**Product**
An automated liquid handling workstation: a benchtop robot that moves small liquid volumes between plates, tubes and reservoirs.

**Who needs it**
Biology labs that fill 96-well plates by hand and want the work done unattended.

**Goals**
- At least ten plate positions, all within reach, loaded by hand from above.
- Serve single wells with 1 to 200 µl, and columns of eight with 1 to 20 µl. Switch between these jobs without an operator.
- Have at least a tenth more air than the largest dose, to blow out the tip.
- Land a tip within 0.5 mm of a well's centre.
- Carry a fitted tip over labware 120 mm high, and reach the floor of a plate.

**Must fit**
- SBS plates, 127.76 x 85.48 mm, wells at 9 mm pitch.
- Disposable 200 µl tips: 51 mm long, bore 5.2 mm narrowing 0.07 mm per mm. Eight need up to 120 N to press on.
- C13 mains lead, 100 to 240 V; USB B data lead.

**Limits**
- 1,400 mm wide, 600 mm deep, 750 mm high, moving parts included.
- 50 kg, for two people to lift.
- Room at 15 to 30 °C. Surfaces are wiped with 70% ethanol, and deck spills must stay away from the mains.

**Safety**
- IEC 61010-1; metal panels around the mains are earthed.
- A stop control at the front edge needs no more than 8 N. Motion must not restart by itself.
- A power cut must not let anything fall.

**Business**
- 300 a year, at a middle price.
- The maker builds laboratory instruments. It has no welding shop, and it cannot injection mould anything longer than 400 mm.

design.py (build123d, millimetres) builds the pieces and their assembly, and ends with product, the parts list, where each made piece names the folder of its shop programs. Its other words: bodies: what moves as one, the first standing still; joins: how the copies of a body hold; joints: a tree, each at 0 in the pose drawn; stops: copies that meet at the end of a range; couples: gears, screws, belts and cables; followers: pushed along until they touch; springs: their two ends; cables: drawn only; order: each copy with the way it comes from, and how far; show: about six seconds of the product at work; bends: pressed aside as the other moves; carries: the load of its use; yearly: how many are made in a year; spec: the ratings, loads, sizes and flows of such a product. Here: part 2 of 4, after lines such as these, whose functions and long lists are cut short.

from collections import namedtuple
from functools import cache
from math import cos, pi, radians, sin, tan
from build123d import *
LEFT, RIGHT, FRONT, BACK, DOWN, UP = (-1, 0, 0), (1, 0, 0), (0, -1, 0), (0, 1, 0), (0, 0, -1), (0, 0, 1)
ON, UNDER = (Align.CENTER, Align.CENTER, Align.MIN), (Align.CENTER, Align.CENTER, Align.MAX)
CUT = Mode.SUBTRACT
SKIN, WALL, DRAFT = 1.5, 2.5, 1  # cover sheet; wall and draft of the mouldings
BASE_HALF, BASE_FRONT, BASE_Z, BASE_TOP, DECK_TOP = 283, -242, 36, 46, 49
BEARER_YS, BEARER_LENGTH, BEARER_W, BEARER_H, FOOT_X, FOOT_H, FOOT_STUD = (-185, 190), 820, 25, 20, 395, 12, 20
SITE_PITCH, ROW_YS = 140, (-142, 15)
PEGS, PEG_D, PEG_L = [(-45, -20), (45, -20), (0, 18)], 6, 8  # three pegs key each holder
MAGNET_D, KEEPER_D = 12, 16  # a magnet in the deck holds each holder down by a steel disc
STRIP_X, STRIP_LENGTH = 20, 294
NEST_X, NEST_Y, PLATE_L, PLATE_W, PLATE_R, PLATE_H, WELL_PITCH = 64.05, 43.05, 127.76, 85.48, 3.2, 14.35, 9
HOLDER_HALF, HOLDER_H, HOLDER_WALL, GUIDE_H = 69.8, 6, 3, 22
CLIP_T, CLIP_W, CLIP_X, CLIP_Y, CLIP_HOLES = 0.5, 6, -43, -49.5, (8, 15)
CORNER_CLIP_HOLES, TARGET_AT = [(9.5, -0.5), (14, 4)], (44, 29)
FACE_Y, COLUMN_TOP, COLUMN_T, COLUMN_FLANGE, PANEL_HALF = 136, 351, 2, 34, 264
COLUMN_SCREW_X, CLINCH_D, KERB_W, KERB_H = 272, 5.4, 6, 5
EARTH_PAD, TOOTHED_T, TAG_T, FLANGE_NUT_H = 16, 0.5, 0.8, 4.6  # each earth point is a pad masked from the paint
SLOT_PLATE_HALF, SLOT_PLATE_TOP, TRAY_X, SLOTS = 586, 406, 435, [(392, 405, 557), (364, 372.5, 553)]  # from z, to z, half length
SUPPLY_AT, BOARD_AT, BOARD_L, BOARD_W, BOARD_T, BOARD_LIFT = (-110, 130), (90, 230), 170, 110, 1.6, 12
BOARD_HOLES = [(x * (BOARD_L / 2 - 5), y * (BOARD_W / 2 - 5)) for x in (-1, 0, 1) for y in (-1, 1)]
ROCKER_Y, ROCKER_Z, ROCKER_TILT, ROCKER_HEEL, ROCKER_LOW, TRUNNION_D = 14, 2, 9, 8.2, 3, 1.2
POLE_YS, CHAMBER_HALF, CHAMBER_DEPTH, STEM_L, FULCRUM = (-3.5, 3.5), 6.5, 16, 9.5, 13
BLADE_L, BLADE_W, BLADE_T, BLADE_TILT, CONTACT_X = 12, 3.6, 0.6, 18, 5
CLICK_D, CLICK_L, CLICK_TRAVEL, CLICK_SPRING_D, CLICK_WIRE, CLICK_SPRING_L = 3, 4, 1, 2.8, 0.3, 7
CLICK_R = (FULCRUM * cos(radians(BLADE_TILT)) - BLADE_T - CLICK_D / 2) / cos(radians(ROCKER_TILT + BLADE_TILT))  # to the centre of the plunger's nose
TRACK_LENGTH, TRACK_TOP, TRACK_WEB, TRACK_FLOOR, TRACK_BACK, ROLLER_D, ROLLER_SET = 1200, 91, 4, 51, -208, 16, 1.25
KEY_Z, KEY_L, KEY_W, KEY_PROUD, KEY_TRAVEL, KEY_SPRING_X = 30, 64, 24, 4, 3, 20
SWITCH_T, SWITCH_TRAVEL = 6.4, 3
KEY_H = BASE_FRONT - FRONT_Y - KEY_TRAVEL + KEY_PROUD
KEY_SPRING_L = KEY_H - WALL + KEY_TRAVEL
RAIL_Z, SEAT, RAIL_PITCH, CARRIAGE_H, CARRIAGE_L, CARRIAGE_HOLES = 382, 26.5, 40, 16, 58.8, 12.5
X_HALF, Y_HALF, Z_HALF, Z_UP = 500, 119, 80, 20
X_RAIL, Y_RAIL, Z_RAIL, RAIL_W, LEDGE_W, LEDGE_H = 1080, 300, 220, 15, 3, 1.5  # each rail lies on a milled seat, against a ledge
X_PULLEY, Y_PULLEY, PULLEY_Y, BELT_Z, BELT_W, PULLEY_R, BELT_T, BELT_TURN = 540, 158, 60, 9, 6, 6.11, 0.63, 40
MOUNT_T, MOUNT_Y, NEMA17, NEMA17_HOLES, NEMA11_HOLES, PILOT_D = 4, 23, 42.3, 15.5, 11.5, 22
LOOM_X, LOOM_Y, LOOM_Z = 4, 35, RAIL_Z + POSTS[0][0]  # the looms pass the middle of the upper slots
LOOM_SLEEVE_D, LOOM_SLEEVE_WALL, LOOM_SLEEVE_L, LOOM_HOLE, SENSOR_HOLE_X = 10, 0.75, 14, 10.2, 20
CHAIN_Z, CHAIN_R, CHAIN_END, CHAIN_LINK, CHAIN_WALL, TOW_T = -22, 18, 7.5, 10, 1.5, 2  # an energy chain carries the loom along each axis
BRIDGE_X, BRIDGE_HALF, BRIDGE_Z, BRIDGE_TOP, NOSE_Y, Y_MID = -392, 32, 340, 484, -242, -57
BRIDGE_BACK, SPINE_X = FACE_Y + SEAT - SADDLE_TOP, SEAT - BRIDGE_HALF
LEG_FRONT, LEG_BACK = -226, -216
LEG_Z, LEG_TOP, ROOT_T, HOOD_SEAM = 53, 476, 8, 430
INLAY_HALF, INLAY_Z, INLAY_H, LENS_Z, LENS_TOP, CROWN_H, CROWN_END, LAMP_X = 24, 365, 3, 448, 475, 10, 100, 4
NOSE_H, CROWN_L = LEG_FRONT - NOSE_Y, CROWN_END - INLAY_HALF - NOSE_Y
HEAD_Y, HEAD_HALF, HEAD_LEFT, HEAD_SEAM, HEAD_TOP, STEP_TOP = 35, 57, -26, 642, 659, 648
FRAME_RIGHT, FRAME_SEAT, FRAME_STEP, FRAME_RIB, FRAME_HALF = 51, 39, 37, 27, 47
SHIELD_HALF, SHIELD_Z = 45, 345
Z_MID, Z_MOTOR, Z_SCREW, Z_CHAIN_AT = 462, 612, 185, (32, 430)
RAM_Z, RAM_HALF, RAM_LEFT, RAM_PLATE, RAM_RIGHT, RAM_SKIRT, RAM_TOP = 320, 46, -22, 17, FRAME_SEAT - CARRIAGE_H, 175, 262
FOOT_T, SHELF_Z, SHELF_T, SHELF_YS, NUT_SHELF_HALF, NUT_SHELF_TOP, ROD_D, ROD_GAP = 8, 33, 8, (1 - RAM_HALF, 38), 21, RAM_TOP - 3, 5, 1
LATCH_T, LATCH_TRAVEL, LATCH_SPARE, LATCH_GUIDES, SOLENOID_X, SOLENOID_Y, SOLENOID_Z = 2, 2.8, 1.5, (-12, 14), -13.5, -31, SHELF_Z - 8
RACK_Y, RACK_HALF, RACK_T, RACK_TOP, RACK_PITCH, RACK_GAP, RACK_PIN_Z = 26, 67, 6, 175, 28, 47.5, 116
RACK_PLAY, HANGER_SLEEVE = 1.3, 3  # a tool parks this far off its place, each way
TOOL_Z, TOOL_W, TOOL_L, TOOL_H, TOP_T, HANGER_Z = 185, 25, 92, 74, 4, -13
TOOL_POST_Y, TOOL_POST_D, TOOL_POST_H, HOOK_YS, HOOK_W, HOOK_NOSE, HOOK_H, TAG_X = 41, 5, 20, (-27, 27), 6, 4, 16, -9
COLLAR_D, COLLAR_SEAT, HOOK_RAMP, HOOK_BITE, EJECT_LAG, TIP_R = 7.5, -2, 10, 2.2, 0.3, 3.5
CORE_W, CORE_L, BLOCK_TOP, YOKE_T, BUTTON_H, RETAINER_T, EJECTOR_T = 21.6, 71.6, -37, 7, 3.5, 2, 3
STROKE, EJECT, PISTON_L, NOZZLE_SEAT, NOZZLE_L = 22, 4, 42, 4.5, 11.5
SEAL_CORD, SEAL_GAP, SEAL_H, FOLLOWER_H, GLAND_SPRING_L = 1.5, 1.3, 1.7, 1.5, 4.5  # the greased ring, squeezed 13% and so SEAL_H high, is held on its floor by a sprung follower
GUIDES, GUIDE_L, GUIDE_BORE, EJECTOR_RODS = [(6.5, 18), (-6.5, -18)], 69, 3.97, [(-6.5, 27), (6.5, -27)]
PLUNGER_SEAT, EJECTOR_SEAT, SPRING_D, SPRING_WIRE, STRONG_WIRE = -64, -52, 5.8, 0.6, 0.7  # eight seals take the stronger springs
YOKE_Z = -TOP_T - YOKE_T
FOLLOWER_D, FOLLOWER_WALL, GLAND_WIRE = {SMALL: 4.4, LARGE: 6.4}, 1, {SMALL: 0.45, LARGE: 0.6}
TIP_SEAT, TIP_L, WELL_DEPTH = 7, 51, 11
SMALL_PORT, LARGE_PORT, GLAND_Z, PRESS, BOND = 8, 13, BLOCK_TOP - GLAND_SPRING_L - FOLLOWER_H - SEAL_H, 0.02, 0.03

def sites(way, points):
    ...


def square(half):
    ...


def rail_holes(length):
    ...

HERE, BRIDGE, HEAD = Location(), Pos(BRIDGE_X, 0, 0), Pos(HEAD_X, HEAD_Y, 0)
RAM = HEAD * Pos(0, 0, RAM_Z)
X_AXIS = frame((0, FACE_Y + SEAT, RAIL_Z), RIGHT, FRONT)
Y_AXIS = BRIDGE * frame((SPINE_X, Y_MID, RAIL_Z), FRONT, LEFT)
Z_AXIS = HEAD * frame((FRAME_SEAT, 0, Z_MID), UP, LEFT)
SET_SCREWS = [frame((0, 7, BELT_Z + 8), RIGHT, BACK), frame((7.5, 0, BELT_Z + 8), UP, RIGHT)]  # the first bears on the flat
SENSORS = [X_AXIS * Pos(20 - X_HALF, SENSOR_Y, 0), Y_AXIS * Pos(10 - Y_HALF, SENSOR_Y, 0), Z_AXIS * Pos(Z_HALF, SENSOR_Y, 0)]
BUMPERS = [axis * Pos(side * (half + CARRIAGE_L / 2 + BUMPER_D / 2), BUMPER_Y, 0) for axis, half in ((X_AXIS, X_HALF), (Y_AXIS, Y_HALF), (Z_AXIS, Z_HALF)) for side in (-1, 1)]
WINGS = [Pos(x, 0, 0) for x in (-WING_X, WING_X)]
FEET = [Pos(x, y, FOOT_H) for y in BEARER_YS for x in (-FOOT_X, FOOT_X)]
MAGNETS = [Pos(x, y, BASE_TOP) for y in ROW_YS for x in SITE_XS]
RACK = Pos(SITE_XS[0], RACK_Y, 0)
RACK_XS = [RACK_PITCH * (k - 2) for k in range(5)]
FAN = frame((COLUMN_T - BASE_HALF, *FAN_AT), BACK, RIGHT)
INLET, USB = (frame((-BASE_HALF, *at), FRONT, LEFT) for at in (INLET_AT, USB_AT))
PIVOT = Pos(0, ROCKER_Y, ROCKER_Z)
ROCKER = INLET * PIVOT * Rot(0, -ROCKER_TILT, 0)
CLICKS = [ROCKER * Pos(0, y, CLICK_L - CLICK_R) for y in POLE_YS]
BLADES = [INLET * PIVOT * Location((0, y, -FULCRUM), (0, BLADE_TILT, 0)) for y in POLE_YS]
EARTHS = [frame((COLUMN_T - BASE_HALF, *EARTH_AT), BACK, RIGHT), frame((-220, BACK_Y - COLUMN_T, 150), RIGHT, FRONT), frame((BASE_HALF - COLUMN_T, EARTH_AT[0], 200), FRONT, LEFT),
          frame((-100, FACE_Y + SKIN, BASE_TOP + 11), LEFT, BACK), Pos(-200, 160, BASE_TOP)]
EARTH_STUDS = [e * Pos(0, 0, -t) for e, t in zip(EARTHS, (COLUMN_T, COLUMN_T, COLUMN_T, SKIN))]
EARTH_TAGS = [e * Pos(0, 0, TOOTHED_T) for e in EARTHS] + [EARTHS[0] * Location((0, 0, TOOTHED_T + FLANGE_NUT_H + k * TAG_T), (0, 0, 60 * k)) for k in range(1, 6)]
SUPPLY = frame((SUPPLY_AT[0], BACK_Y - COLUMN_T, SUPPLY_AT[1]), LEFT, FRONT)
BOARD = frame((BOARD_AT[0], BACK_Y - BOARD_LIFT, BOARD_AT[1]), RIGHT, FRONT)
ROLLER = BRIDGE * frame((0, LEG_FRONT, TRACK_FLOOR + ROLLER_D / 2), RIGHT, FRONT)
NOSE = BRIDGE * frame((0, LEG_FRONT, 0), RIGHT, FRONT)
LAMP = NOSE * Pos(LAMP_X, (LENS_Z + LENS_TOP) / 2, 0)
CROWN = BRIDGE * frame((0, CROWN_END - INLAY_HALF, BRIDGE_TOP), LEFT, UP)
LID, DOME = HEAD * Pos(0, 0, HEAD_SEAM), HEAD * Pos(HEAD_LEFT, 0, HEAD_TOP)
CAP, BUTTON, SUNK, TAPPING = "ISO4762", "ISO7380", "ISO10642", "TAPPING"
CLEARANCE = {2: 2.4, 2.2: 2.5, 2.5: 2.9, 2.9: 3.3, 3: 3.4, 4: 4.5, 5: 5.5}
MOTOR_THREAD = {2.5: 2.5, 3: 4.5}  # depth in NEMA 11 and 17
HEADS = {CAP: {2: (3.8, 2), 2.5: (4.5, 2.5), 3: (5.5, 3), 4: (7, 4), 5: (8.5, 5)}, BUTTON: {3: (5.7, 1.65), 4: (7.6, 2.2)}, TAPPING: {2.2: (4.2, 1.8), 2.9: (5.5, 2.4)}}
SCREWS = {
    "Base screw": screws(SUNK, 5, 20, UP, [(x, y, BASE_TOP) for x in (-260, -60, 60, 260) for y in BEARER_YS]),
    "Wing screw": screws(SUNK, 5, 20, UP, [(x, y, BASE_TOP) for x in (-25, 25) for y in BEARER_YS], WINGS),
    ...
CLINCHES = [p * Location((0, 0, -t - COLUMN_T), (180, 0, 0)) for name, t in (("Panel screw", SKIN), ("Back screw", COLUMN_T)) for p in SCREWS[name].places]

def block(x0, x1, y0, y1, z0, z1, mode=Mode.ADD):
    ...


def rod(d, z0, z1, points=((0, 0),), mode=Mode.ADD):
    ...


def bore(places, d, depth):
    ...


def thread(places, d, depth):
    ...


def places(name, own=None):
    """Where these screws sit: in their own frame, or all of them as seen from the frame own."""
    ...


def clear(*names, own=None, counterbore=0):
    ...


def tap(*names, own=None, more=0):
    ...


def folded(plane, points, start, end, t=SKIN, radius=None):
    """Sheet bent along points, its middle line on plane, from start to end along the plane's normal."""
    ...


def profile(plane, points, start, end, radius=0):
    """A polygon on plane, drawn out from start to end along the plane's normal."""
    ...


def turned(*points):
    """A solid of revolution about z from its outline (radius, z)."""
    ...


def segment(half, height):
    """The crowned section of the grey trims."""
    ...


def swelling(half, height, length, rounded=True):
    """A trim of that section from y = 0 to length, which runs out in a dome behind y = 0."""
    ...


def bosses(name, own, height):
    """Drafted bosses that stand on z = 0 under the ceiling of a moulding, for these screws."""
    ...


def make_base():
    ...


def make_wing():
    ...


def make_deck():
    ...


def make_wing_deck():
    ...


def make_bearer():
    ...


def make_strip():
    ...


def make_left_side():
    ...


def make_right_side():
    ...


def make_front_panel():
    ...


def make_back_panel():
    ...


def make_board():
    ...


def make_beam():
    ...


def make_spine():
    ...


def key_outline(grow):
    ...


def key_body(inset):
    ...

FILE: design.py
def make_stop_key():
    with BuildPart() as key:
        add(key_body(0))
        fillet(key.edges().group_by(Axis.Z)[-1], 1.5)
        extrude(key_outline(2), 2)
        add(key_body(WALL), mode=CUT)
        with Locations((0, 0, KEY_H - WALL)):
            Cone(1.5, 1.8, KEY_SPRING_L + 2.8, align=UNDER)  # works the switch
            with Locations((-KEY_SPRING_X, 0), (KEY_SPRING_X, 0)):
                Cone(1.8, 2.2, 2, align=UNDER)
    return key.part


KEY_BRACKET_SECTION = [(BASE_FRONT + y, BASE_Z - z) for y, z in ((0, 0), (20, 0), (20, 3), (3, 3), (3, 20), (0, 20))]


def make_key_bracket():
    with BuildPart() as bracket:
        add(profile(Plane.YZ, KEY_BRACKET_SECTION, -KEY_L / 2, KEY_L / 2))
        bore(sites(FRONT, [(0, BASE_FRONT, KEY_Z)]), 5, 3)
        clear("Bracket screw")
        tap("Switch screw", own=HERE, more=2)
    return bracket.part


# Bridge
ROOT_SECTION = [(BRIDGE_BACK - y, COLUMN_TOP - ROOT_T + z) for y, z in ((0, 0), (0, 100), (ROOT_T, 100), (ROOT_T, ROOT_T), (60, ROOT_T), (60, 0))]
INNER = BRIDGE_HALF - SKIN


def make_root():
    with BuildPart() as root:
        add(profile(Plane.YZ, ROOT_SECTION, -INNER, INNER))
        clear("Post screw", "Spine screw", own=BRIDGE)
        tap("Hood screw")
        bore(sites(BACK, [(LOOM_X, BRIDGE_BACK, LOOM_Z)]), LOOM_HOLE, ROOT_T)
    return root.part


def make_leg():
    top, waist, foot = (24, BRIDGE_Z), (7, 225), (27, 93)
    with BuildPart() as leg:
        with BuildSketch(Plane.XZ.offset(-LEG_BACK)) as outline:
            with BuildLine():
                ThreePointArc(top, (11.5, 283), waist)
                ThreePointArc(waist, (12, 155), foot)
                Polyline(foot, (foot[0], 80), (10, LEG_Z), (0, LEG_Z))
                mirror(about=Plane.YZ)
                Polyline(top, (INNER, BRIDGE_Z + 8), (INNER, LEG_TOP), (SPINE_X + 5, LEG_TOP), (SPINE_X + 5, BRIDGE_Z + 8), (-top[0], BRIDGE_Z + 8), (-top[0], top[1]))
            make_face()
            fillet(outline.vertices().filter_by(lambda v: v.Y > top[1] + 1 or v.Y < foot[1] + 1), 3.5)
            for window in ([(-16, 325), (0, 258), (16, 325)], [(-15.5, 108), (15.5, 108), (0, 174)]):
                with BuildSketch(mode=CUT) as opening:
                    Polygon(*window, align=None)
                    fillet(opening.vertices(), 2.6)
        extrude(amount=LEG_BACK - LEG_FRONT)
        chamfer(leg.faces().sort_by(Axis.Y)[0].edges(), 1)
        clear("Leg screw", "Nose screw")
        tap("Hood screw", own=BRIDGE)
        with BuildSketch(Plane(BRIDGE.inverse() * ROLLER)):
            SlotCenterToCenter(2 * ROLLER_SET, 5.3, rotation=90)  # the roller is tightened where it stands on the track
        extrude(amount=LEG_FRONT - LEG_BACK, mode=CUT)
        bore([BRIDGE.inverse() * LAMP], 4.5, LEG_BACK - LEG_FRONT)
    return leg.part


def make_hood():
    x, z = BRIDGE_HALF - SKIN / 2, BRIDGE_TOP - SKIN / 2
    with BuildPart() as hood:
        add(folded(Plane.XZ, [(-x, HOOD_SEAM + 0.6), (-x, z), (x, z), (x, BRIDGE_Z)], -BRIDGE_BACK, -LEG_FRONT))
        clear("Hood screw", "Crown screw")
    return hood.part


def make_bridge_side():
    x, z, reach = SKIN / 2 - BRIDGE_HALF, BRIDGE_Z + SKIN / 2, Y_HALF + LOOM_Y + LOOM_SLEEVE_D / 2 + 3
    with BuildPart() as side:
        add(folded(Plane.XZ, [(x, HOOD_SEAM), (x, z), (INNER - 0.5, z)], -BRIDGE_BACK, -LEG_FRONT))
        for z0, z1, _ in SLOTS:
            block(-BRIDGE_HALF, -INNER, Y_MID - reach, Y_MID + reach, z0, z1, CUT)
        block(-25, INNER, LEG_FRONT, LEG_BACK + 1, BRIDGE_Z, BRIDGE_Z + SKIN, CUT)
        clear("Cover screw", own=BRIDGE)
    return side.part


def nose_body(inset):
    with BuildPart() as body:
        with BuildSketch() as outline:
            with Locations((0, (BRIDGE_Z + BRIDGE_TOP) / 2)):
                Rectangle(2 * (BRIDGE_HALF - inset), BRIDGE_TOP - BRIDGE_Z - 2 * inset)
            fillet(outline.vertices().group_by(Axis.Y)[0], 8 - inset)
            fillet(outline.vertices().group_by(Axis.Y)[-1], 3.5 - inset)
        extrude(amount=NOSE_H - inset, taper=DRAFT)
        if not inset:
            fillet(body.edges().group_by(Axis.Z)[-1], WALL)
    return body.part


def make_nose():
    with BuildPart() as nose:
        add(nose_body(0))
        add(nose_body(WALL), mode=CUT)
        bosses("Nose screw", NOSE, NOSE_H - WALL)
        block(6 - INLAY_HALF, INLAY_HALF - 6, LENS_Z + 4, LENS_TOP - 4, 0, NOSE_H, CUT)
        tap("Nose screw", own=NOSE)
    return nose.part


def make_inlay():
    return swelling(INLAY_HALF, INLAY_H, LENS_Z - INLAY_Z - INLAY_HALF - 0.2)


def make_lens():
    return swelling(INLAY_HALF, INLAY_H, LENS_TOP - LENS_Z, rounded=False)


def crown_body(inset):
    """Its blunt end is bowed like the lens under it."""
    bow = (INLAY_HALF ** 2 + (INLAY_H - 1) ** 2) / (2 * (INLAY_H - 1))
    with BuildPart() as body:
        with BuildSketch():
            SlotOverall(2 * (CROWN_L + INLAY_H - 1.2 * inset), 2 * bow, rotation=90)
        extrude(amount=CROWN_H + 1, taper=DRAFT)
        add(swelling(INLAY_HALF - 1.6 * inset, CROWN_H - inset, CROWN_L + 5), mode=Mode.INTERSECT)
    return body.part


def make_crown():
    with BuildPart() as crown:
        add(crown_body(0))
        add(crown_body(WALL), mode=CUT)
        extrude(Pos(0, CROWN_L) * segment(INLAY_HALF, INLAY_H), BRIDGE_TOP - LENS_TOP - 0.3, dir=DOWN, taper=DRAFT)
        bosses("Crown screw", CROWN, CROWN_H - 2)
        tap("Crown screw", own=CROWN)
    return crown.part


# Head
FRAME_SECTION = [(FRAME_RIGHT, FRAME_HALF), (FRAME_STEP, FRAME_HALF), (FRAME_STEP, HEAD_HALF - SKIN), (FRAME_RIB, HEAD_HALF - SKIN), (FRAME_RIB, 41), (FRAME_SEAT, 41)]
FRAME_SECTION += [(x, -y) for x, y in FRAME_SECTION[::-1]]
Z_BRACKET_SECTION = [(FRAME_SEAT - x, Z_MOTOR - 5 + z) for x, z in ((0, 0), (0, 30), (5, 30), (5, 5), (60, 5), (60, 0))]


def make_head_frame():
    with BuildPart() as bar:
        add(profile(Plane.XY, FRAME_SECTION, BRIDGE_Z, HEAD_SEAM))
        block(FRAME_SEAT - LEDGE_H, FRAME_SEAT, RAIL_W / 2, RAIL_W / 2 + LEDGE_W, BRIDGE_Z, Z_MID + Z_RAIL / 2)
        clear("Post screw", own=HEAD, counterbore=4)
        tap("Z rail screw", "Z bracket screw", "Housing screw", "Chain screw", own=HEAD)
        thread([HEAD.inverse() * SENSORS[2] * p for p in places("Sensor screw")], 2.5, 13)
        thread([HEAD.inverse() * p for p in BUMPERS[4:]], 4, 9)
        bore(sites(RIGHT, [(FRAME_RIGHT, 0, 616)]), 7, FRAME_RIGHT - FRAME_SEAT)
        bore(sites(RIGHT, [(FRAME_RIGHT, LOOM_Y, LOOM_Z)]), LOOM_HOLE, FRAME_RIGHT - FRAME_SEAT)
    return bar.part


def make_z_bracket():
    with BuildPart() as bracket:
        add(profile(Plane.XZ, Z_BRACKET_SECTION, -33, 33))
        rod(PILOT_D + 0.25, Z_MOTOR - 5, Z_MOTOR, mode=CUT)
        clear("Z bracket screw", "Z motor screw")
    return bracket.part


def make_housing():
    x, y = HEAD_LEFT + SKIN / 2, HEAD_HALF - SKIN / 2
    with BuildPart() as housing:
        add(folded(Plane.XY, [(FRAME_STEP, -y), (x, -y), (x, y), (FRAME_STEP, y)], BRIDGE_Z, HEAD_SEAM - 0.5))
        clear("Housing screw", "Lid screw")
    return housing.part


def lid_body(inset):
    with BuildPart() as body:
        for left, right, half, top in ((HEAD_LEFT, FRAME_STEP, HEAD_HALF, HEAD_TOP), (0, FRAME_RIGHT, FRAME_HALF, STEP_TOP)):
            with BuildSketch():
                with Locations(((left + right) / 2, 0)):
                    RectangleRounded(right - left - 2 * inset, 2 * (half - inset), 3.5 - inset)
            extrude(amount=top - HEAD_SEAM - inset, taper=DRAFT)
    return body.part


def make_lid():
    ceiling = HEAD_TOP - HEAD_SEAM - WALL
    with BuildPart() as lid:
        add(lid_body(0))
        add(lid_body(WALL), mode=CUT)
        with BuildSketch(Plane.XY.offset(ceiling)):
            with Locations(*[(p.position.X, y) for p in places("Lid screw") for y in (HEAD_HALF - SKIN - 2.8, SKIN + 3.1 - HEAD_HALF)]):
                Rectangle(5.6, 6)  # lugs in the housing
        extrude(amount=-ceiling - 11, taper=0.56)
        clear("Dome screw", own=LID)
        tap("Lid screw", own=LID)
    return lid.part


def dome_body(inset):
    """The grey swelling turns over the lid's edge and runs out on its top."""
    run, half, height = 10, SHIELD_HALF - 2.8 * inset, CROWN_H - inset
    with BuildPart() as body:
        add(Location((run, 0, 0), (0, 0, 90)) * swelling(half, height, run))
        revolve((Plane((0, 0, 0), BACK, RIGHT) * segment(half, height)).face(), Axis((0, 0, 0), FRONT), 90)
    return body.part


def make_dome():
    with BuildPart() as cap:
        add(dome_body(0))
        add(dome_body(WALL), mode=CUT)
        bosses("Dome screw", DOME, CROWN_H - 2.2)
        tap("Dome screw", own=DOME)
    return cap.part


def shield_body(inset):
    return swelling(SHIELD_HALF - 2.8 * inset, CROWN_H - inset, HEAD_TOP - SHIELD_Z - 0.3, rounded=False)


def make_shield():
    with BuildPart() as shield:
        add(shield_body(0))
        add(shield_body(WALL), mode=CUT)
    return shield.part


# Ram. The edges on which its plates meet are milled square
def make_ram_plate():
    half = [(RAM_HALF, FOOT_T), (RAM_HALF, RAM_SKIRT), (NUT_SHELF_HALF, RAM_SKIRT + 15), (NUT_SHELF_HALF, RAM_TOP)]
    with BuildPart() as plate:
        with BuildSketch(Plane.YZ.offset(RAM_PLATE)) as outline:
            Polygon(*half, *[(-y, z) for y, z in half[::-1]], align=None)
            fillet(outline.vertices().filter_by(lambda v: v.Y > FOOT_T + 1), 2)
            with Locations((Z_CHAIN_AT[0], Z_CHAIN_AT[1] - RAM_Z)):
                SlotCenterToCenter(7, 7, rotation=90, mode=CUT)  # lets the screws of the chain's fixed end through
        extrude(amount=RAM_RIGHT - RAM_PLATE)
        clear("Ram screw", "Shelf screw", "Nut shelf screw", own=RAM)
        tap("Foot screw", "Skirt screw")
        tap("Chain screw", own=RAM, more=2)
    return plate.part


def make_ram_foot():
    with BuildPart() as foot:
        add(profile(Plane.XY, [(RAM_LEFT, -RAM_HALF), (RAM_RIGHT, -RAM_HALF), (RAM_RIGHT, RAM_HALF), (RAM_LEFT, RAM_HALF)], 0, FOOT_T, 2))
        with BuildSketch():
            with Locations(*[(0, y - HOOK_NOSE / 2) for y in HOOK_YS]):
                RectangleRounded(HOOK_W + 2, HOOK_W + HOOK_NOSE + 2, 1.6)
            with Locations((TAG_X, 0)):
                RectangleRounded(5.2, 32.2, 1.6)
            with Locations((0, TOOL_POST_Y)):
                SlotCenterToCenter(1, TOOL_POST_D + 0.05, rotation=90)  # the second post only sets the angle
        extrude(amount=FOOT_T, mode=CUT)
        rod(TOOL_POST_D, 0, FOOT_T, [(0, -TOOL_POST_Y)], CUT)  # reamed for the tool's first post
        with Locations((0, -TOOL_POST_Y), (0, TOOL_POST_Y)):
            Cone(TOOL_POST_D / 2 + 1, 0, TOOL_POST_D / 2 + 1, align=ON, mode=CUT)  # countersinks that find a post 2.7 off
        rod(ROD_D + 1, 0, FOOT_T, mode=CUT)
        rod(3, 0, FOOT_T, [(0, y) for y in LATCH_GUIDES], CUT)  # M3
        clear("Foot screw")
    return foot.part


def shelf_plate(left, ys, top):
    with BuildPart() as plate:
        block(left, RAM_PLATE, *ys, top - SHELF_T, top)
        fillet(plate.edges().filter_by(Axis.Z).group_by(Axis.X)[0], 2)
    return plate.part


def make_shelf():
    with BuildPart() as shelf:
        add(shelf_plate(RAM_LEFT + 0.5, SHELF_YS, SHELF_Z + SHELF_T))
        rod(PILOT_D + 0.4, SHELF_Z, SHELF_Z + SHELF_T, mode=CUT)
        clear("Actuator screw", "Solenoid screw")
        tap("Shelf screw")
    return shelf.part


def make_nut_shelf():
    with BuildPart() as shelf:
        add(shelf_plate(-14, (-NUT_SHELF_HALF, NUT_SHELF_HALF), NUT_SHELF_TOP))
        rod(10.8, NUT_SHELF_TOP - SHELF_T, NUT_SHELF_TOP, mode=CUT)
        tap("Nut shelf screw")
        tap("Nut screw", more=2)
    return shelf.part


def make_latch():
    """Its spring wedges the ends of its windows under the hooks' ramps, with travel to spare, until the solenoid draws it forward."""
    edge = HOOK_BITE - HOOK_NOSE - HOOK_W / 2
    first, z = HOOK_YS[0] + edge - 3.5, FOOT_T + LATCH_T / 2
    with BuildPart() as latch:
        add(folded(Plane.YZ, [(first, z), (LATCH_T / 2, z), (LATCH_T / 2, SOLENOID_Z + 4.5)], SOLENOID_X - 4.5, SOLENOID_X + 4.5, LATCH_T))
        block(-7, 7, first, TOOL_POST_Y - LATCH_SPARE - 3, FOOT_T, FOOT_T + LATCH_T)
        block(SOLENOID_X, 0, first, -8, FOOT_T, FOOT_T + LATCH_T)
        with BuildSketch(Plane.XY.offset(FOOT_T)):
            with Locations(*[(0, y + edge) for y in HOOK_YS]):
                Rectangle(HOOK_W + 1.6, HOOK_W / 2 - edge + LATCH_TRAVEL + 0.5, align=(Align.CENTER, Align.MIN))
            for y, width in ((0, ROD_D + 1.5), *[(y, 4.5) for y in LATCH_GUIDES]):
                with Locations((0, y + (LATCH_TRAVEL - LATCH_SPARE) / 2)):
                    SlotOverall(LATCH_TRAVEL + LATCH_SPARE + width - 0.5, width, rotation=90)
        extrude(amount=LATCH_T, mode=CUT)
        bore(places("Latch screw"), 4.2, LATCH_T)  # wide, so that the plunger is set in line
    return latch.part


def make_skirt():
    x, y = RAM_LEFT - 0.5, RAM_HALF + 0.5
    with BuildPart() as skirt:
        add(folded(Plane.XY, [(RAM_RIGHT + 1.5, -y), (x, -y), (x, y), (RAM_RIGHT + 1.5, y)], 1, RAM_SKIRT, 1))
        clear("Skirt screw")
    return skirt.part


# Rack
RACK_PEGS = [(x, y + ROW_YS[1] - RACK_Y) for x, y in PEGS]


def make_rack_floor():
    y = RACK_GAP + RACK_T
    with BuildPart() as floor:
        add(profile(Plane.XY, [(-RACK_HALF, -y), (RACK_HALF, -y), (RACK_HALF, y), (-RACK_HALF, y)], DECK_TOP, DECK_TOP + RACK_T, 1))
        rod(PEG_D - PRESS, DECK_TOP, DECK_TOP + RACK_T, RACK_PEGS, CUT)
        clear("Rack screw", own=RACK)
    return floor.part


def make_rack_wall():
    front, hanger, head = -RACK_GAP - RACK_T, TOOL_Z + HANGER_Z, HEADS[CAP][3][0]
    with BuildPart() as wall:
        block(-RACK_HALF, RACK_HALF, front, -RACK_GAP, DECK_TOP + RACK_T, RACK_TOP)
        with BuildSketch(Plane.XZ.offset(RACK_GAP)):
            with Locations(*[(x, hanger - head / 2) for x in RACK_XS]):
                RectangleRounded(head + 2 * RACK_PLAY, 12, 2.6, align=(Align.CENTER, Align.MIN))  # notches for the tools' hangers
        extrude(amount=RACK_T, mode=CUT)
        fillet(wall.edges().filter_by(Axis.Y).group_by(Axis.Z)[-1], 3)
        for z, d, depth in ((158, 7, 1), (140, 10, 1), (RACK_PIN_Z, 4 - PRESS, RACK_T)):
            bore(sites(FRONT, [(x, front, z) for x in RACK_XS]), d, depth)
        tap("Rack screw")
    return wall.part


# Tools
CASE_SECTION = [(x * TOOL_W / 2, y * TOOL_L / 2) for x, y in ((-1, -1), (1, -1), (1, 1), (-1, 1))]
CASE_HOLLOW = [(x * (CORE_W / 2 + 0.2), y * (CORE_L / 2 + 0.2)) for x, y in ((-1, -1), (1, -1), (1, 1), (-1, 1))]


def make_tool_case():
    with BuildPart() as case:
        add(profile(Plane.XY, CASE_SECTION, -TOOL_H, -TOP_T, 1))
        add(profile(Plane.XY, CASE_HOLLOW, -TOOL_H, -TOP_T, 1), mode=CUT)
        with BuildSketch(Plane.XY.offset(-TOOL_H)):
            with Locations((0, -TOOL_L / 2)):
                RectangleRounded(4 + 2 * RACK_PLAY, 12, 2.1)  # only this end passes the pin in the rack's front wall
        extrude(amount=9, mode=CUT)
        thread(sites(UP, [(0, y, -TOP_T) for y in (-TOOL_POST_Y, TOOL_POST_Y)]), 4, 7)
        clear("Block screw")
        tap("Hanger screw", more=4)
    return case.part


def make_tool_top(hole):
    with BuildPart() as top:
        add(profile(Plane.XY, CASE_SECTION, -TOP_T, 0, 1))
        with BuildSketch():
            with Locations(*[(0, y) for y in HOOK_YS]):
                RectangleRounded(HOOK_W + 0.5, HOOK_W + 4, 1.6)  # keeps the hook from turning
            with Locations((TAG_X, 0)):
                RectangleRounded(3.4, 30, 1.6)
        extrude(amount=-1, mode=CUT)
        rod(hole, -TOP_T, 0, mode=CUT)
        for d, floor in ((CLEARANCE[4], -TOP_T), (COLLAR_D, COLLAR_SEAT)):
            rod(d, floor, 0, [(0, -TOOL_POST_Y), (0, TOOL_POST_Y)], CUT)
        clear("Hook screw")
    return top.part


POST_R = TOOL_POST_D / 2 - 0.025
COLLAR_R, COLLAR_TOP = COLLAR_D / 2 - 0.05, COLLAR_SEAT + 1.5
POST_PROFILE = [(1.5, -10), (2, -9.5), (2, COLLAR_SEAT - 1.5), (1.5, COLLAR_SEAT - 1.5), (1.5, COLLAR_SEAT), (COLLAR_R, COLLAR_SEAT), (COLLAR_R, COLLAR_TOP),
                (POST_R, COLLAR_TOP), (POST_R, TOOL_POST_H - 4), (0.8, TOOL_POST_H)]


def make_tool_post():
    with BuildPart() as post:
        add(turned((0, -10), *POST_PROFILE, (0, TOOL_POST_H)))
        bore(sites(RIGHT, [(TOOL_POST_D / 2, 0, TOOL_POST_H - 7)]), 2, TOOL_POST_D)  # for the bar that tightens it
    return post.part


def make_hook():
    """The latch bears on the ramp under its nose, and so draws the tool's top against the ram's foot."""
    y = HOOK_W / 2
    tip, root = (FOOT_T + LATCH_T + run * tan(radians(HOOK_RAMP)) for run in (HOOK_BITE, HOOK_BITE - HOOK_NOSE))
    with BuildPart() as hook:
        add(profile(Plane.YZ, [(-y, -1), (y, -1), (y, HOOK_H - 1), (y - 1, HOOK_H), (1 - y, HOOK_H), (-y - HOOK_NOSE, tip + 2), (-y - HOOK_NOSE, tip), (-y, root)], -y, y))
        thread(sites(DOWN, [(0, 0, -1)]), 3, 6)
    return hook.part


# Inside of the tools
def core_plate(z0, z1, length=CORE_L):
    with BuildPart() as plate:
        with BuildSketch(Plane.XY.offset(z0)):
            RectangleRounded(CORE_W, length, 2)
        extrude(amount=z1 - z0)
    return plate.part


def make_cylinder_block(channels, piston):
    at = [(0, y) for y in channels]
    with BuildPart() as body:
        add(core_plate(-TOOL_H, BLOCK_TOP))
        rod(piston + 0.5, -TOOL_H, BLOCK_TOP, at, CUT)
        rod(piston + 2 * SEAL_GAP, GLAND_Z, BLOCK_TOP, at, CUT)
        rod(NOZZLE_SEAT, -TOOL_H, 6 - TOOL_H, at, CUT)
        for points, d, seat in ((GUIDES, GUIDE_BORE, PLUNGER_SEAT), (EJECTOR_RODS, 3.2, EJECTOR_SEAT)):
            rod(d, -TOOL_H, seat, points, CUT)
            rod(SPRING_D + 0.6, seat, BLOCK_TOP, points, CUT)
        tap("Retainer screw", "Block screw")
    return body.part


def make_follower(piston):
    return make_ring(FOLLOWER_D[piston] - 2 * FOLLOWER_WALL, FOLLOWER_D[piston], FOLLOWER_H)


def make_gland_spring(piston):
    return make_spring(GLAND_SPRING_L, FOLLOWER_D[piston], GLAND_WIRE[piston])


def make_retainer(channels, piston):
    top = BLOCK_TOP + RETAINER_T
    with BuildPart() as plate:
        add(core_plate(BLOCK_TOP, top))
        rod(piston + 0.7, BLOCK_TOP, top, [(0, y) for y in channels], CUT)
        with BuildSketch(Plane.XY.offset(BLOCK_TOP)):
            with Locations(*[(1.5 * x, y) for x, y in GUIDES + EJECTOR_RODS]):
                SlotCenterToCenter(abs(GUIDES[0][0]), SPRING_D + 1.2)
        extrude(amount=RETAINER_T, mode=CUT)
        clear("Retainer screw")
    return plate.part


def make_yoke(channels, piston):
    with BuildPart() as yoke:
        with BuildSketch(Plane.XY.offset(YOKE_Z)):
            RectangleRounded(CORE_W - 1, CORE_L - 1, 2)
        extrude(amount=YOKE_T)
        rod(piston + BOND, YOKE_Z, -TOP_T, [(0, y) for y in channels], CUT)  # the pistons are bonded in, flush with its top
        rod(6.5, -TOP_T, BUTTON_H - TOP_T)  # the ram's rod pushes here
        rod(4.03, YOKE_Z, -TOP_T, GUIDES[:1], CUT)  # the first pin guides
        with BuildSketch(Plane.XY.offset(YOKE_Z)):
            with Locations(GUIDES[1]):
                SlotCenterToCenter(0.6, 4.05, rotation=Vector(GUIDES[0]).get_angle(Vector(RIGHT)))  # the second only keeps it from turning
        extrude(amount=YOKE_T, mode=CUT)
    return yoke.part


def piston_profile(d):
    r = d / 2
    return [(r - 0.25, -PISTON_L), (r, 0.7 - PISTON_L), (r, -0.5), (r - 0.2, 0)]


def make_piston(d):
    return turned((0, -PISTON_L), *piston_profile(d), (0, 0))


# Tip cone 200: 4.75 at its end, widening 0.07 a mm for 10; its lead-in finds a tip that stands 0.9 off
CONE_END, CONE_TOP, SEAT_R = 4.75 / 2, (4.75 + 0.7) / 2, NOZZLE_SEAT / 2 - 0.02  # bonded airtight with retaining compound
NOZZLE_PROFILE = [(0.9, -NOZZLE_L), (CONE_END - 0.75, -NOZZLE_L), (CONE_END + 0.035, 1 - NOZZLE_L), (CONE_TOP, 10 - NOZZLE_L), (CONE_TOP, 0), (SEAT_R, 0), (SEAT_R, 4.5), (SEAT_R - 0.3, 5), (0.9, 5)]


def make_nozzle():
    return turned(*NOZZLE_PROFILE)


def make_ejector(channels):
    """Its countersinks deepen outward, so that it strips the tips pair by pair."""
    with BuildPart() as plate:
        add(core_plate(-TOOL_H - EJECTOR_T, -TOOL_H, CORE_L + 4))
        rod(6.1, -TOOL_H - EJECTOR_T, -TOOL_H, [(0, y) for y in channels], CUT)
        for y in (y for y in channels if abs(y) > WELL_PITCH):
            r = TIP_R + EJECT_LAG * (abs(y) // WELL_PITCH)
            with Locations((0, y, -TOOL_H - EJECTOR_T)):
                Cone(r, 2.5, r - 2.5, align=ON, mode=CUT)
        tap("Ejector screw")
    return plate.part


def make_spring(length, outer=SPRING_D, wire=SPRING_WIRE):
    return turned((outer / 2 - wire, 0), (outer / 2, 0), (outer / 2, length), (outer / 2 - wire, length))


# Holders
def guide(width, height):
    """An upright guide whose face on y = 0 looks toward -y and leans back at its top as a lead-in."""
    with BuildPart() as post:
        for z, thin, y0, y1 in ((0, 0, 0, 5.2), (height / 2, 0.5, 0.2, 5), (height, 1.2, 2.8, 4.7)):
            with BuildSketch(Plane.XY.offset(z)):
                with Locations((0, (y0 + y1) / 2)):
                    Rectangle(width - thin, y1 - y0)
        loft(ruled=True)
    return post.part


def holder_outline():
    x = HOLDER_HALF
    with BuildSketch() as outline:
        Polygon((-x, -57), (-27, -57), (-27, -39), (58, -39), (58, -54), (x, -54), (x, 54), (26, 54), (26, 41), (-31, 41), (-31, 54), (-x, 54), align=None)
        fillet(outline.vertices(), 3)
    return outline.sketch


@cache
def holder_room():
    with BuildPart() as room:
        with BuildSketch():
            add(holder_outline())
            offset(amount=-2.4)
        extrude(amount=HOLDER_H - HOLDER_WALL)
    return room.part

def holder(fixing):
    with BuildPart() as tray:
        extrude(holder_outline(), HOLDER_H, taper=1)
        add(holder_room(), mode=CUT)
        for x, y in PEGS[:2]:
            block(x - 0.8, x + 0.8, -38 if x > 0 else -44, 53, 0, HOLDER_WALL)
        for _, y in PEGS[1:]:
            block(1 - HOLDER_HALF, HOLDER_HALF - 1, y - 0.8, y + 0.8, 0, HOLDER_WALL)
        add(make_ring(KEEPER_D + 0.2, KEEPER_D + 3.4, HOLDER_H - HOLDER_WALL))
        with Locations(*PEGS):
            add(turned((1.4, -PEG_L), (PEG_D / 2 - 0.7, -PEG_L), (PEG_D / 2 - 0.1, 2 - PEG_L), (PEG_D / 2, 0), (PEG_D / 2, HOLDER_WALL), (1.2, HOLDER_WALL)))
            Cone(1.3, 1.2, HOLDER_WALL, align=ON, mode=CUT)
        rod(5, 0, HOLDER_WALL, [(p.position.X, p.position.Y) for p in places(fixing)])
        with Locations(*[Location((x, NEST_Y, HOLDER_H)) for x in (-55, 31)], *[Location((s * NEST_X, y, HOLDER_H), (0, 0, -90 * s)) for s in (-1, 1) for y in (29, -33)]):
            add(guide(4, GUIDE_H))
        with Locations(Location((-33, -NEST_Y, HOLDER_H), (0, 0, 180))):
            add(guide(7, GUIDE_H / 2))
        tap(fixing)
    return tray.part


def make_grey_holder():
    with BuildPart() as tray:
        add(holder("Grey clip screw"))
        with BuildSketch(Plane((-49, -55, HOLDER_H))):
            Rectangle(36, 2)  # guards the clip
        extrude(amount=6, taper=DRAFT)
        with BuildSketch(Plane((*TARGET_AT, HOLDER_H))):
            for turn in (0, 90):
                SlotOverall(16, 0.8, rotation=turn)  # the cross on which a tip is aligned
        extrude(amount=-0.4, mode=CUT)
    return tray.part


def make_black_holder():
    with BuildPart() as tray:
        add(holder("Black clip screw"))
        with BuildSketch(Plane((0, 5, HOLDER_H))):
            SlotOverall(55, 16)
        extrude(amount=0.9)
    return tray.part


def make_keeper():
    with BuildPart() as keeper:
        rod(KEEPER_D, 0, HOLDER_H - HOLDER_WALL)
    return keeper.part


def make_corner_clip():
    """A leaf across the plate's corner, which pushes it against the back and right guides."""
    z = CLIP_T / 2
    with BuildPart() as clip:
        add(folded(Plane.YZ, [(-0.5, z), (-6.4, z), (-6.4, 17), (-1.7, 17), (0.75, 1.2)], -2, CLIP_W - 2, CLIP_T, 4 * CLIP_T))
        add(profile(Plane.XY, [(0, -3.5), (11, -3.5), (18.5, 4), (14, 8.5), (5, -0.5), (0, -0.5)], 0, CLIP_T))
        rod(CLEARANCE[2.2], 0, CLIP_T, CORNER_CLIP_HOLES, CUT)
    return clip.part


def make_front_clip():
    """A leaf that pushes the plate against the back guides."""
    z, tip = CLIP_T / 2, NEST_Y - PLATE_W + 0.7
    with BuildPart() as clip:
        add(folded(Plane.YZ, [(CLIP_Y + 3, z), (CLIP_Y - 6, z), (CLIP_Y - 6, 20), (tip, 1.2)], -CLIP_W / 2, CLIP_W / 2, CLIP_T, 4 * CLIP_T))
        block(0, -CLIP_HOLES[1] - 3, CLIP_Y - 3, CLIP_Y + 3, 0, CLIP_T)
        rod(CLEARANCE[2.2], 0, CLIP_T, [(-x, CLIP_Y) for x in CLIP_HOLES], CUT)
    return clip.part


# Bought parts
@cache
def make_screw(kind, d, length):
    r = d / 2
    if kind == SUNK:
        top, head = 0, [(r, -0.62 * d), (1.12 * d, 0)]
    else:
        across, top = HEADS[kind][d]
        head = [(r, 0), (across / 2, 0)] + ([(across / 2, top)] if kind == CAP else [(across / 2, 0.3 * top), (0.4 * across, 0.75 * top), (0.27 * across, top)])
    tip = (0.1 * d, 0.8 * d) if kind == TAPPING else (0.38 * d, 0.12 * d)
    with BuildPart() as screw:
        add(turned((0, -length), (tip[0], -length), (r, tip[1] - length), *head, (0, top)))
        with BuildSketch(Plane.XY.offset(top)):
            RegularPolygon(0.4 * d if kind == CAP else 0.32 * d, 6, major_radius=False)
        extrude(amount=-0.4 * d, mode=CUT)
    return screw.part


def make_nut(d, flats, height):
    with BuildPart() as nut:
        with BuildSketch():
            RegularPolygon(flats / 2, 6, major_radius=False)
            Circle(d / 2, mode=CUT)
        extrude(amount=height)
    return nut.part


def make_flange_nut(d=4, flats=7, height=FLANGE_NUT_H, flange=10):
    with BuildPart() as nut:
        add(make_nut(d, flats, height))
        add(make_ring(d, flange, d / 5))
    return nut.part


def make_clinch_nut():
    return turned((2, -0.9), (CLINCH_D / 2, -0.9), (CLINCH_D / 2, 0), (3.95, 0), (3.95, 2), (2, 2))


def make_stud(length):
    return turned((0, 0), (2, 0), (2, length - 0.5), (1.55, length), (0, length))


def make_magnet():
    with BuildPart() as magnet:
        rod(MAGNET_D, 0, DECK_TOP - BASE_TOP)
        chamfer(magnet.edges().filter_by(GeomType.CIRCLE), 0.15)
    return magnet.part


def make_kerb():
    """Keeps spills out of the column."""
    with BuildPart() as kerb:
        block(-BASE_HALF, BASE_HALF, 0, KERB_W, 0, KERB_H)
    return kerb.part


def make_chain_end(chain):
    half = chain.width / 2
    with BuildPart() as end:
        add(profile(Plane.XZ, [(-CHAIN_END, 0), (CHAIN_LINK, 0), (CHAIN_LINK, chain.height), (2, chain.height), (-CHAIN_END, 3)], -half, half))
        block(-CHAIN_END, CHAIN_LINK, CHAIN_WALL - half, half - CHAIN_WALL, CHAIN_WALL, chain.height, CUT)
        clear("Chain screw")
    return end.part


def make_ring(bore_d, outer, length):
    return turned((bore_d / 2, 0), (outer / 2, 0), (outer / 2, length), (bore_d / 2, length))


def make_pin(d, length):
    return turned((0, 0), (d / 2 - 0.3, 0), (d / 2, 0.6), (d / 2, length - 0.6), (d / 2 - 0.3, length), (0, length))


def make_set_screw():
    with BuildPart() as screw:
        add(turned((0, -5), (1, -5), (1.5, -4.5), (1.5, 0), (0, 0)))
        with BuildSketch():
            RegularPolygon(0.75, 6, major_radius=False)
        extrude(amount=-2, mode=CUT)
    return screw.part


def make_o_ring(bore_d):
    with BuildPart() as ring:
        Torus((bore_d + SEAL_CORD) / 2, SEAL_CORD / 2)
    return ring.part


def make_spacer(length):
    with BuildPart() as spacer:
        add(make_nut(3, 5.5, length))
        rod(3, -6, length - 6)
    return spacer.part


def make_shoulder_screw(d, length, m, thread_length):
    with BuildPart() as screw:
        add(turned((0, -thread_length), (m / 2, -thread_length), (m / 2, 0), (d / 2 - 0.02, 0), (d / 2 - 0.02, length), (d - 0.5, length), (d - 0.5, length + m), (0, length + m)))
        with BuildSketch(Plane.XY.offset(length + m)):
            RegularPolygon(d / 4, 6, major_radius=False)
        extrude(amount=-2, mode=CUT)
    return screw.part


def make_foot():
    return turned((0, -FOOT_H), (12.5, -FOOT_H), (12.5, -8), (7, -6), (7, 0), (4, 0), (4, FOOT_STUD), (0, FOOT_STUD))


def rail_bar(length, play):
    w, n = RAIL_W / 2 + play, 6.3 + play
    half = [(w, -play), (w, 4.5), (n, 5.8), (n, 6.8), (w, 8), (w, 10 + play)]
    return profile(Plane.YZ, half + [(-y, z) for y, z in half[::-1]], -length / 2, length / 2)


def make_rail(length):
    with BuildPart() as rail:
        add(rail_bar(length, 0))
        with Locations(*[(x, 0, 10) for x in rail_holes(length)]):
            CounterBoreHole(1.75, 3, 4.5)
    return rail.part


def make_carriage():
    with BuildPart() as carriage:
        block(-21.7, 21.7, -16, 16, 4, CARRIAGE_H)
        block(-CARRIAGE_L / 2, CARRIAGE_L / 2, -15.5, 15.5, 4, CARRIAGE_H - 0.6)
        add(rail_bar(CARRIAGE_L, 0.05), mode=CUT)
        rod(3, CARRIAGE_H - 4, CARRIAGE_H, square(CARRIAGE_HOLES), CUT)
    return carriage.part


def make_motor(length, shaft, side=NEMA17, holes=NEMA17_HOLES, m=3):
    with BuildPart() as motor:
        Box(side, side, length, align=UNDER)
        chamfer(motor.edges().filter_by(Axis.Z), side / 10)
        rod(PILOT_D, 0, 2)
        rod(shaft + 0.1, -length + 2, 2, mode=CUT)
        rod(m, -MOTOR_THREAD[m], 0, square(holes), CUT)
    return motor.part


def make_shaft(length):
    with BuildPart() as shaft:
        rod(5, 2 - length, 24)
        block(-3, 3, 2, 3, 9, 24, CUT)
    return shaft.part


def make_pulley(hub):
    top, r = BELT_Z + 4.5 + hub, 2.5 if hub else 2.52
    with BuildPart() as pulley:
        add(turned((r, BELT_Z - 4.5), (8, BELT_Z - 4.5), (8, BELT_Z - 3.5), (PULLEY_R, BELT_Z - 3.5), (PULLEY_R, BELT_Z + 3.5), (8, BELT_Z + 3.5), (8, top), (r, top)))
        if hub:
            bore(SET_SCREWS, 3, 5)
            bore([p * Pos(0, 0, 2) for p in SET_SCREWS], 3, 2)
    return pulley.part


def make_belt(half):
    with BuildPart() as belt:
        with BuildSketch(Plane((0, PULLEY_Y, BELT_Z))):
            SlotCenterToCenter(2 * half, 2 * (PULLEY_R + BELT_T))
            SlotCenterToCenter(2 * half, 2 * PULLEY_R, mode=CUT)
        extrude(amount=BELT_W / 2, both=True)
    return belt.part


def make_sensor():
    with BuildPart() as sensor:
        Box(26, 8, 7, align=ON)
        clear("Sensor screw")
    return sensor.part


def make_lead_nut():
    with BuildPart() as nut:
        add(turned((4, -10), (5.1, -10), (5.1, 0), (11, 0), (11, 3.5), (5.1, 3.5), (5.1, 5), (4, 5)))
        with PolarLocations(8, 4):
            Hole(1.75)
    return nut.part


def make_actuator():
    with BuildPart() as actuator:
        add(make_motor(32, ROD_D, 28, NEMA11_HOLES, 2.5))
        add(make_ring(ROD_D + 0.1, 12, 25))
        rod(20, -44, -32)  # its home sensor
    return actuator.part


def make_solenoid():
    with BuildPart() as solenoid:
        block(-8, 8, -15, 15, -6, 8)
        bore(sites(BACK, [(0, 15, 0)]), 4.1, 20 + LATCH_TRAVEL)
        rod(3, 6.2, 8, [(0, -7.5), (0, 7.5)], CUT)
    return solenoid.part


def make_armature():
    return turned((0, 5 - SOLENOID_Y), (2, 5 - SOLENOID_Y), (2, 9), (3, 9), (3, 0), (1.5, 0), (1.5, 6), (0, 6))


def make_contacts(width, length, height):
    with BuildPart() as strip:
        with BuildSketch():
            RectangleRounded(width, length, 1.6)
        extrude(amount=height)
    return strip.part


def make_supply():
    with BuildPart() as supply:
        Box(159, 97, 30, align=ON)
        block(62.5, 80, -49, 49, 18, 30, CUT)
        rod(3, 0, 3, [(p.position.X, p.position.Y) for p in places("Supply screw")], CUT)
        rod(6, 18, 20, [(71, 9.5 * k) for k in range(-3, 4)])  # terminals
    return supply.part


def make_fan():
    with BuildPart() as fan:
        with BuildSketch():
            RectangleRounded(60, 60, 4)
            Circle(28.5, mode=CUT)
        extrude(amount=25)
        rod(29, 0, 2.4)
        block(-29, 29, -2, 2, 0, 2.4)
        rod(4.3, 0, 25, square(25), CUT)
        rod(3, 0, 20)
    return fan.part


def make_fan_rotor():
    with BuildPart() as rotor:
        rod(29, 2.6, 24)
        with Locations(*[Rot(0, 0, 360 * k / 7) * Location((20, 0, 13.5), (55, 0, 0)) for k in range(7)]):
            Box(14, 20, 1)
        rod(3.1, 0, 20.2, mode=CUT)
    return rotor.part


def make_inlet():
    with BuildPart() as inlet:
        Box(31, 51.5, 3, align=ON)
        add(profile(Plane.XY, [(-13.55, -23.55), (13.55, -23.55), (13.55, 23.55), (-13.55, 23.55)], -24, 0, 2))
        add(profile(Plane.XY, [(-12.3, -21.8), (12.3, -21.8), (12.3, -10.2), (7.3, -5.2), (-7.3, -5.2), (-12.3, -10.2)], -13.5, 3), mode=CUT)
        for x, y in ((-7, -15.5), (7, -15.5), (0, -11.5)):
            block(x - 1, x + 1, y - 2, y + 2, -32, 1.5)
        with Locations(PIVOT):
            tilt = radians(ROCKER_TILT)
            block(-9.6, 9.6, -6.5, 6.5, -ROCKER_LOW * cos(tilt) - ROCKER_HEEL * sin(tilt), 1, CUT)  # the rocker's heels stop on this floor
            block(-CHAMBER_HALF, CHAMBER_HALF, -6.5, 6.5, -CHAMBER_DEPTH, 0, CUT)
            Cylinder(TRUNNION_D / 2 + 0.05, 15.5, rotation=(90, 0, 0), mode=CUT)
            with Locations(*[(0, y, -FULCRUM) for y in POLE_YS]):
                add(profile(Plane.XZ, [(0, 0), (-1, FULCRUM - CHAMBER_DEPTH), (1, FULCRUM - CHAMBER_DEPTH)], -BLADE_W / 2, BLADE_W / 2))
                with Locations(*[Rot(0, s * BLADE_TILT, 0) * Pos(s * CONTACT_X, 0, 0) for s in (-1, 1)]):
                    Cylinder(1, 3, align=UNDER)
        for s in (-1, 1):
            add(profile(Plane.XZ, [(s * 13.2, -2.1), (s * 14.5, -2.1), (s * 13.2, -9)], -4, 4))
    return inlet.part


def make_rocker():
    with BuildPart() as rocker:
        add(profile(Plane.XZ, [(-8.8, 3.2), (-ROCKER_HEEL, -ROCKER_LOW), (ROCKER_HEEL, -ROCKER_LOW), (8.8, 3.2), (0, 1.8)], -6.45, 6.45))
        Cylinder(TRUNNION_D / 2, 15, rotation=(90, 0, 0))
        block(-2.5, 2.5, -6, 6, -STEM_L, -ROCKER_LOW)
        rod(CLICK_D + 0.1, -STEM_L, CLICK_L + CLICK_SPRING_L - CLICK_R, [(0, y) for y in POLE_YS], CUT)
    return rocker.part


def make_rocker_plunger():
    with BuildPart() as plunger:
        rod(CLICK_D, -CLICK_L, 0)
        with Locations((0, 0, -CLICK_L)):
            Sphere(CLICK_D / 2)
    return plunger.part


def make_contact_blade():
    with BuildPart() as blade:
        Box(BLADE_L, BLADE_W, BLADE_T, align=ON)
    return blade.part


def make_usb_socket():
    with BuildPart() as socket:
        block(-18, 18, -7, 7, -COLUMN_T - 8, -COLUMN_T)
        block(-6, 6, -5.5, 5.5, -30, 0)
        block(-4.2, 4.2, -3.9, 3.9, -9, 0, CUT)
        tap("Socket screw")
    return socket.part


def make_earth_tag():
    with BuildPart() as tag:
        rod(8, 0, TAG_T)
        block(-2, 2, 0, 14, 0, TAG_T)
        rod(4.3, 0, TAG_T, mode=CUT)
    return tag.part


def make_switch():
    with BuildPart() as case:
        block(-9.9, 9.9, -2.9, 7.3, 0, SWITCH_T)
        clear("Switch screw")
        bore(sites(BACK, [(-2.5, 7.3, SWITCH_T / 2)]), 2.1, SWITCH_TRAVEL + 1.4)
        for x in (-8, 0.8, 8):
            block(x - 0.25, x + 0.25, -9.3, -2.9, SWITCH_T / 4, 3 * SWITCH_T / 4)
    return case.part


def make_lamp():
    with BuildPart() as lamp:
        rod(5.8, 0, 1)
        rod(5, 1, 8.6)
        fillet(lamp.edges().sort_by(Axis.Z)[-1], 2.4)
        for x in (-1.25, 1.25):
            block(x - 0.25, x + 0.25, -0.25, 0.25, -4, 0)
    return lamp.part


def make_well_plate():
    """SBS plate, 96 wells."""
    with BuildPart() as plate:
        for length, width, height in ((PLATE_L, PLATE_W, 2.41), (123.5, 81.2, PLATE_H - 0.8)):
            with BuildSketch():
                RectangleRounded(length, width, PLATE_R)
            extrude(amount=height)
        Box(120, 78, 1.2, align=ON, mode=CUT)
        with GridLocations(WELL_PITCH, WELL_PITCH, 12, 8):
            with Locations((0, 0, PLATE_H)):
                Cylinder(3.9, 1, align=UNDER)
                Cone(2, 2.9, WELL_DEPTH, align=UNDER, mode=CUT)
    return plate.part


def make_tip():
    """Tip 200: its bore of 5.2 narrows 0.07 a mm and takes the nozzle with 0.04 of press."""
    return turned((2.6, 0), (TIP_R, 0), (3.4, -10), (2.75, -10), (2.4, -30), (0.5, -TIP_L), (0.25, -TIP_L), (1.95, -30), (2.25, -10))


def fitted(name):
    s = SCREWS[name]
    return [f * p * make_screw(s.kind, s.d, s.length) for f in s.frames for p in s.places]


def each(frames, piece, points=((0, 0, 0),)):
    return [f * Pos(p) * piece for f in frames for p in points]


if __name__ == "__main__":
    assembly = Compound(children=[
        HERE * make_base(),  # Base-1
        *each(WINGS, make_wing()),  # Wing
        HERE * make_deck(),  # Deck-1
        *each(WINGS, make_wing_deck()),  # Wing deck
        *each([Pos(0, y, 0) for y in BEARER_YS], make_bearer()),  # Bearer
        *each(FEET, make_foot()),  # Levelling foot
        *each(FEET, make_nut(8, 13, 4)),  # Lock nut
        *each(MAGNETS, make_magnet()),  # Magnet
        Pos(0, FACE_Y + SKIN, BASE_TOP) * make_kerb(),  # Kerb-1
        Pos(STRIP_X, FACE_Y, BASE_TOP) * make_strip(),  # Strip-1
        HERE * make_left_side(),  # Left side-1
        HERE * make_right_side(),  # Right side-1
        HERE * make_front_panel(),  # Front panel-1
        HERE * make_back_panel(),  # Back panel-1
        SUPPLY * make_supply(),  # Power supply-1
        BOARD * make_board(),  # Controller board-1
        *each([BOARD], make_ring(3, 4.2, BOARD_LIFT), [(x, y, -BOARD_LIFT) for x, y in BOARD_HOLES]),  # Board standoff
        FAN * make_fan(),  # Fan-1
        FAN * make_fan_rotor(),  # Fan rotor-1
        *each([FAN], make_flange_nut(), [(x, y, 25) for x, y in square(25)]),  # Fan nut
        INLET * make_inlet(),  # Mains inlet-1
        ROCKER * make_rocker(),  # Mains rocker-1
        *each(CLICKS, make_rocker_plunger()),  # Rocker plunger
        *each(CLICKS, make_spring(CLICK_SPRING_L, CLICK_SPRING_D, CLICK_WIRE)),  # Rocker spring
        *each(BLADES, make_contact_blade()),  # Contact blade
        USB * make_usb_socket(),  # USB socket-1
        *each(CLINCHES, make_clinch_nut()),  # Clinch nut
        EARTH_STUDS[0] * make_stud(20),  # Main earth stud-1
        *each(EARTH_STUDS[1:], make_stud(10)),  # Earth stud
        *each(EARTHS, make_ring(4.3, 8, TOOTHED_T)),  # Toothed washer
        *each(EARTH_TAGS, make_earth_tag()),  # Earth tag
        *each(EARTH_TAGS[:5] + EARTH_TAGS[-1:], make_flange_nut(), [(0, 0, TAG_T)]),  # Earth nut
        X_AXIS * make_beam(),  # Beam-1
        Y_AXIS * make_spine(),  # Spine-1
        X_AXIS * make_rail(X_RAIL),  # X rail-1
        Y_AXIS * make_rail(Y_RAIL),  # Y rail-1
        Z_AXIS * make_rail(Z_RAIL),  # Z rail-1
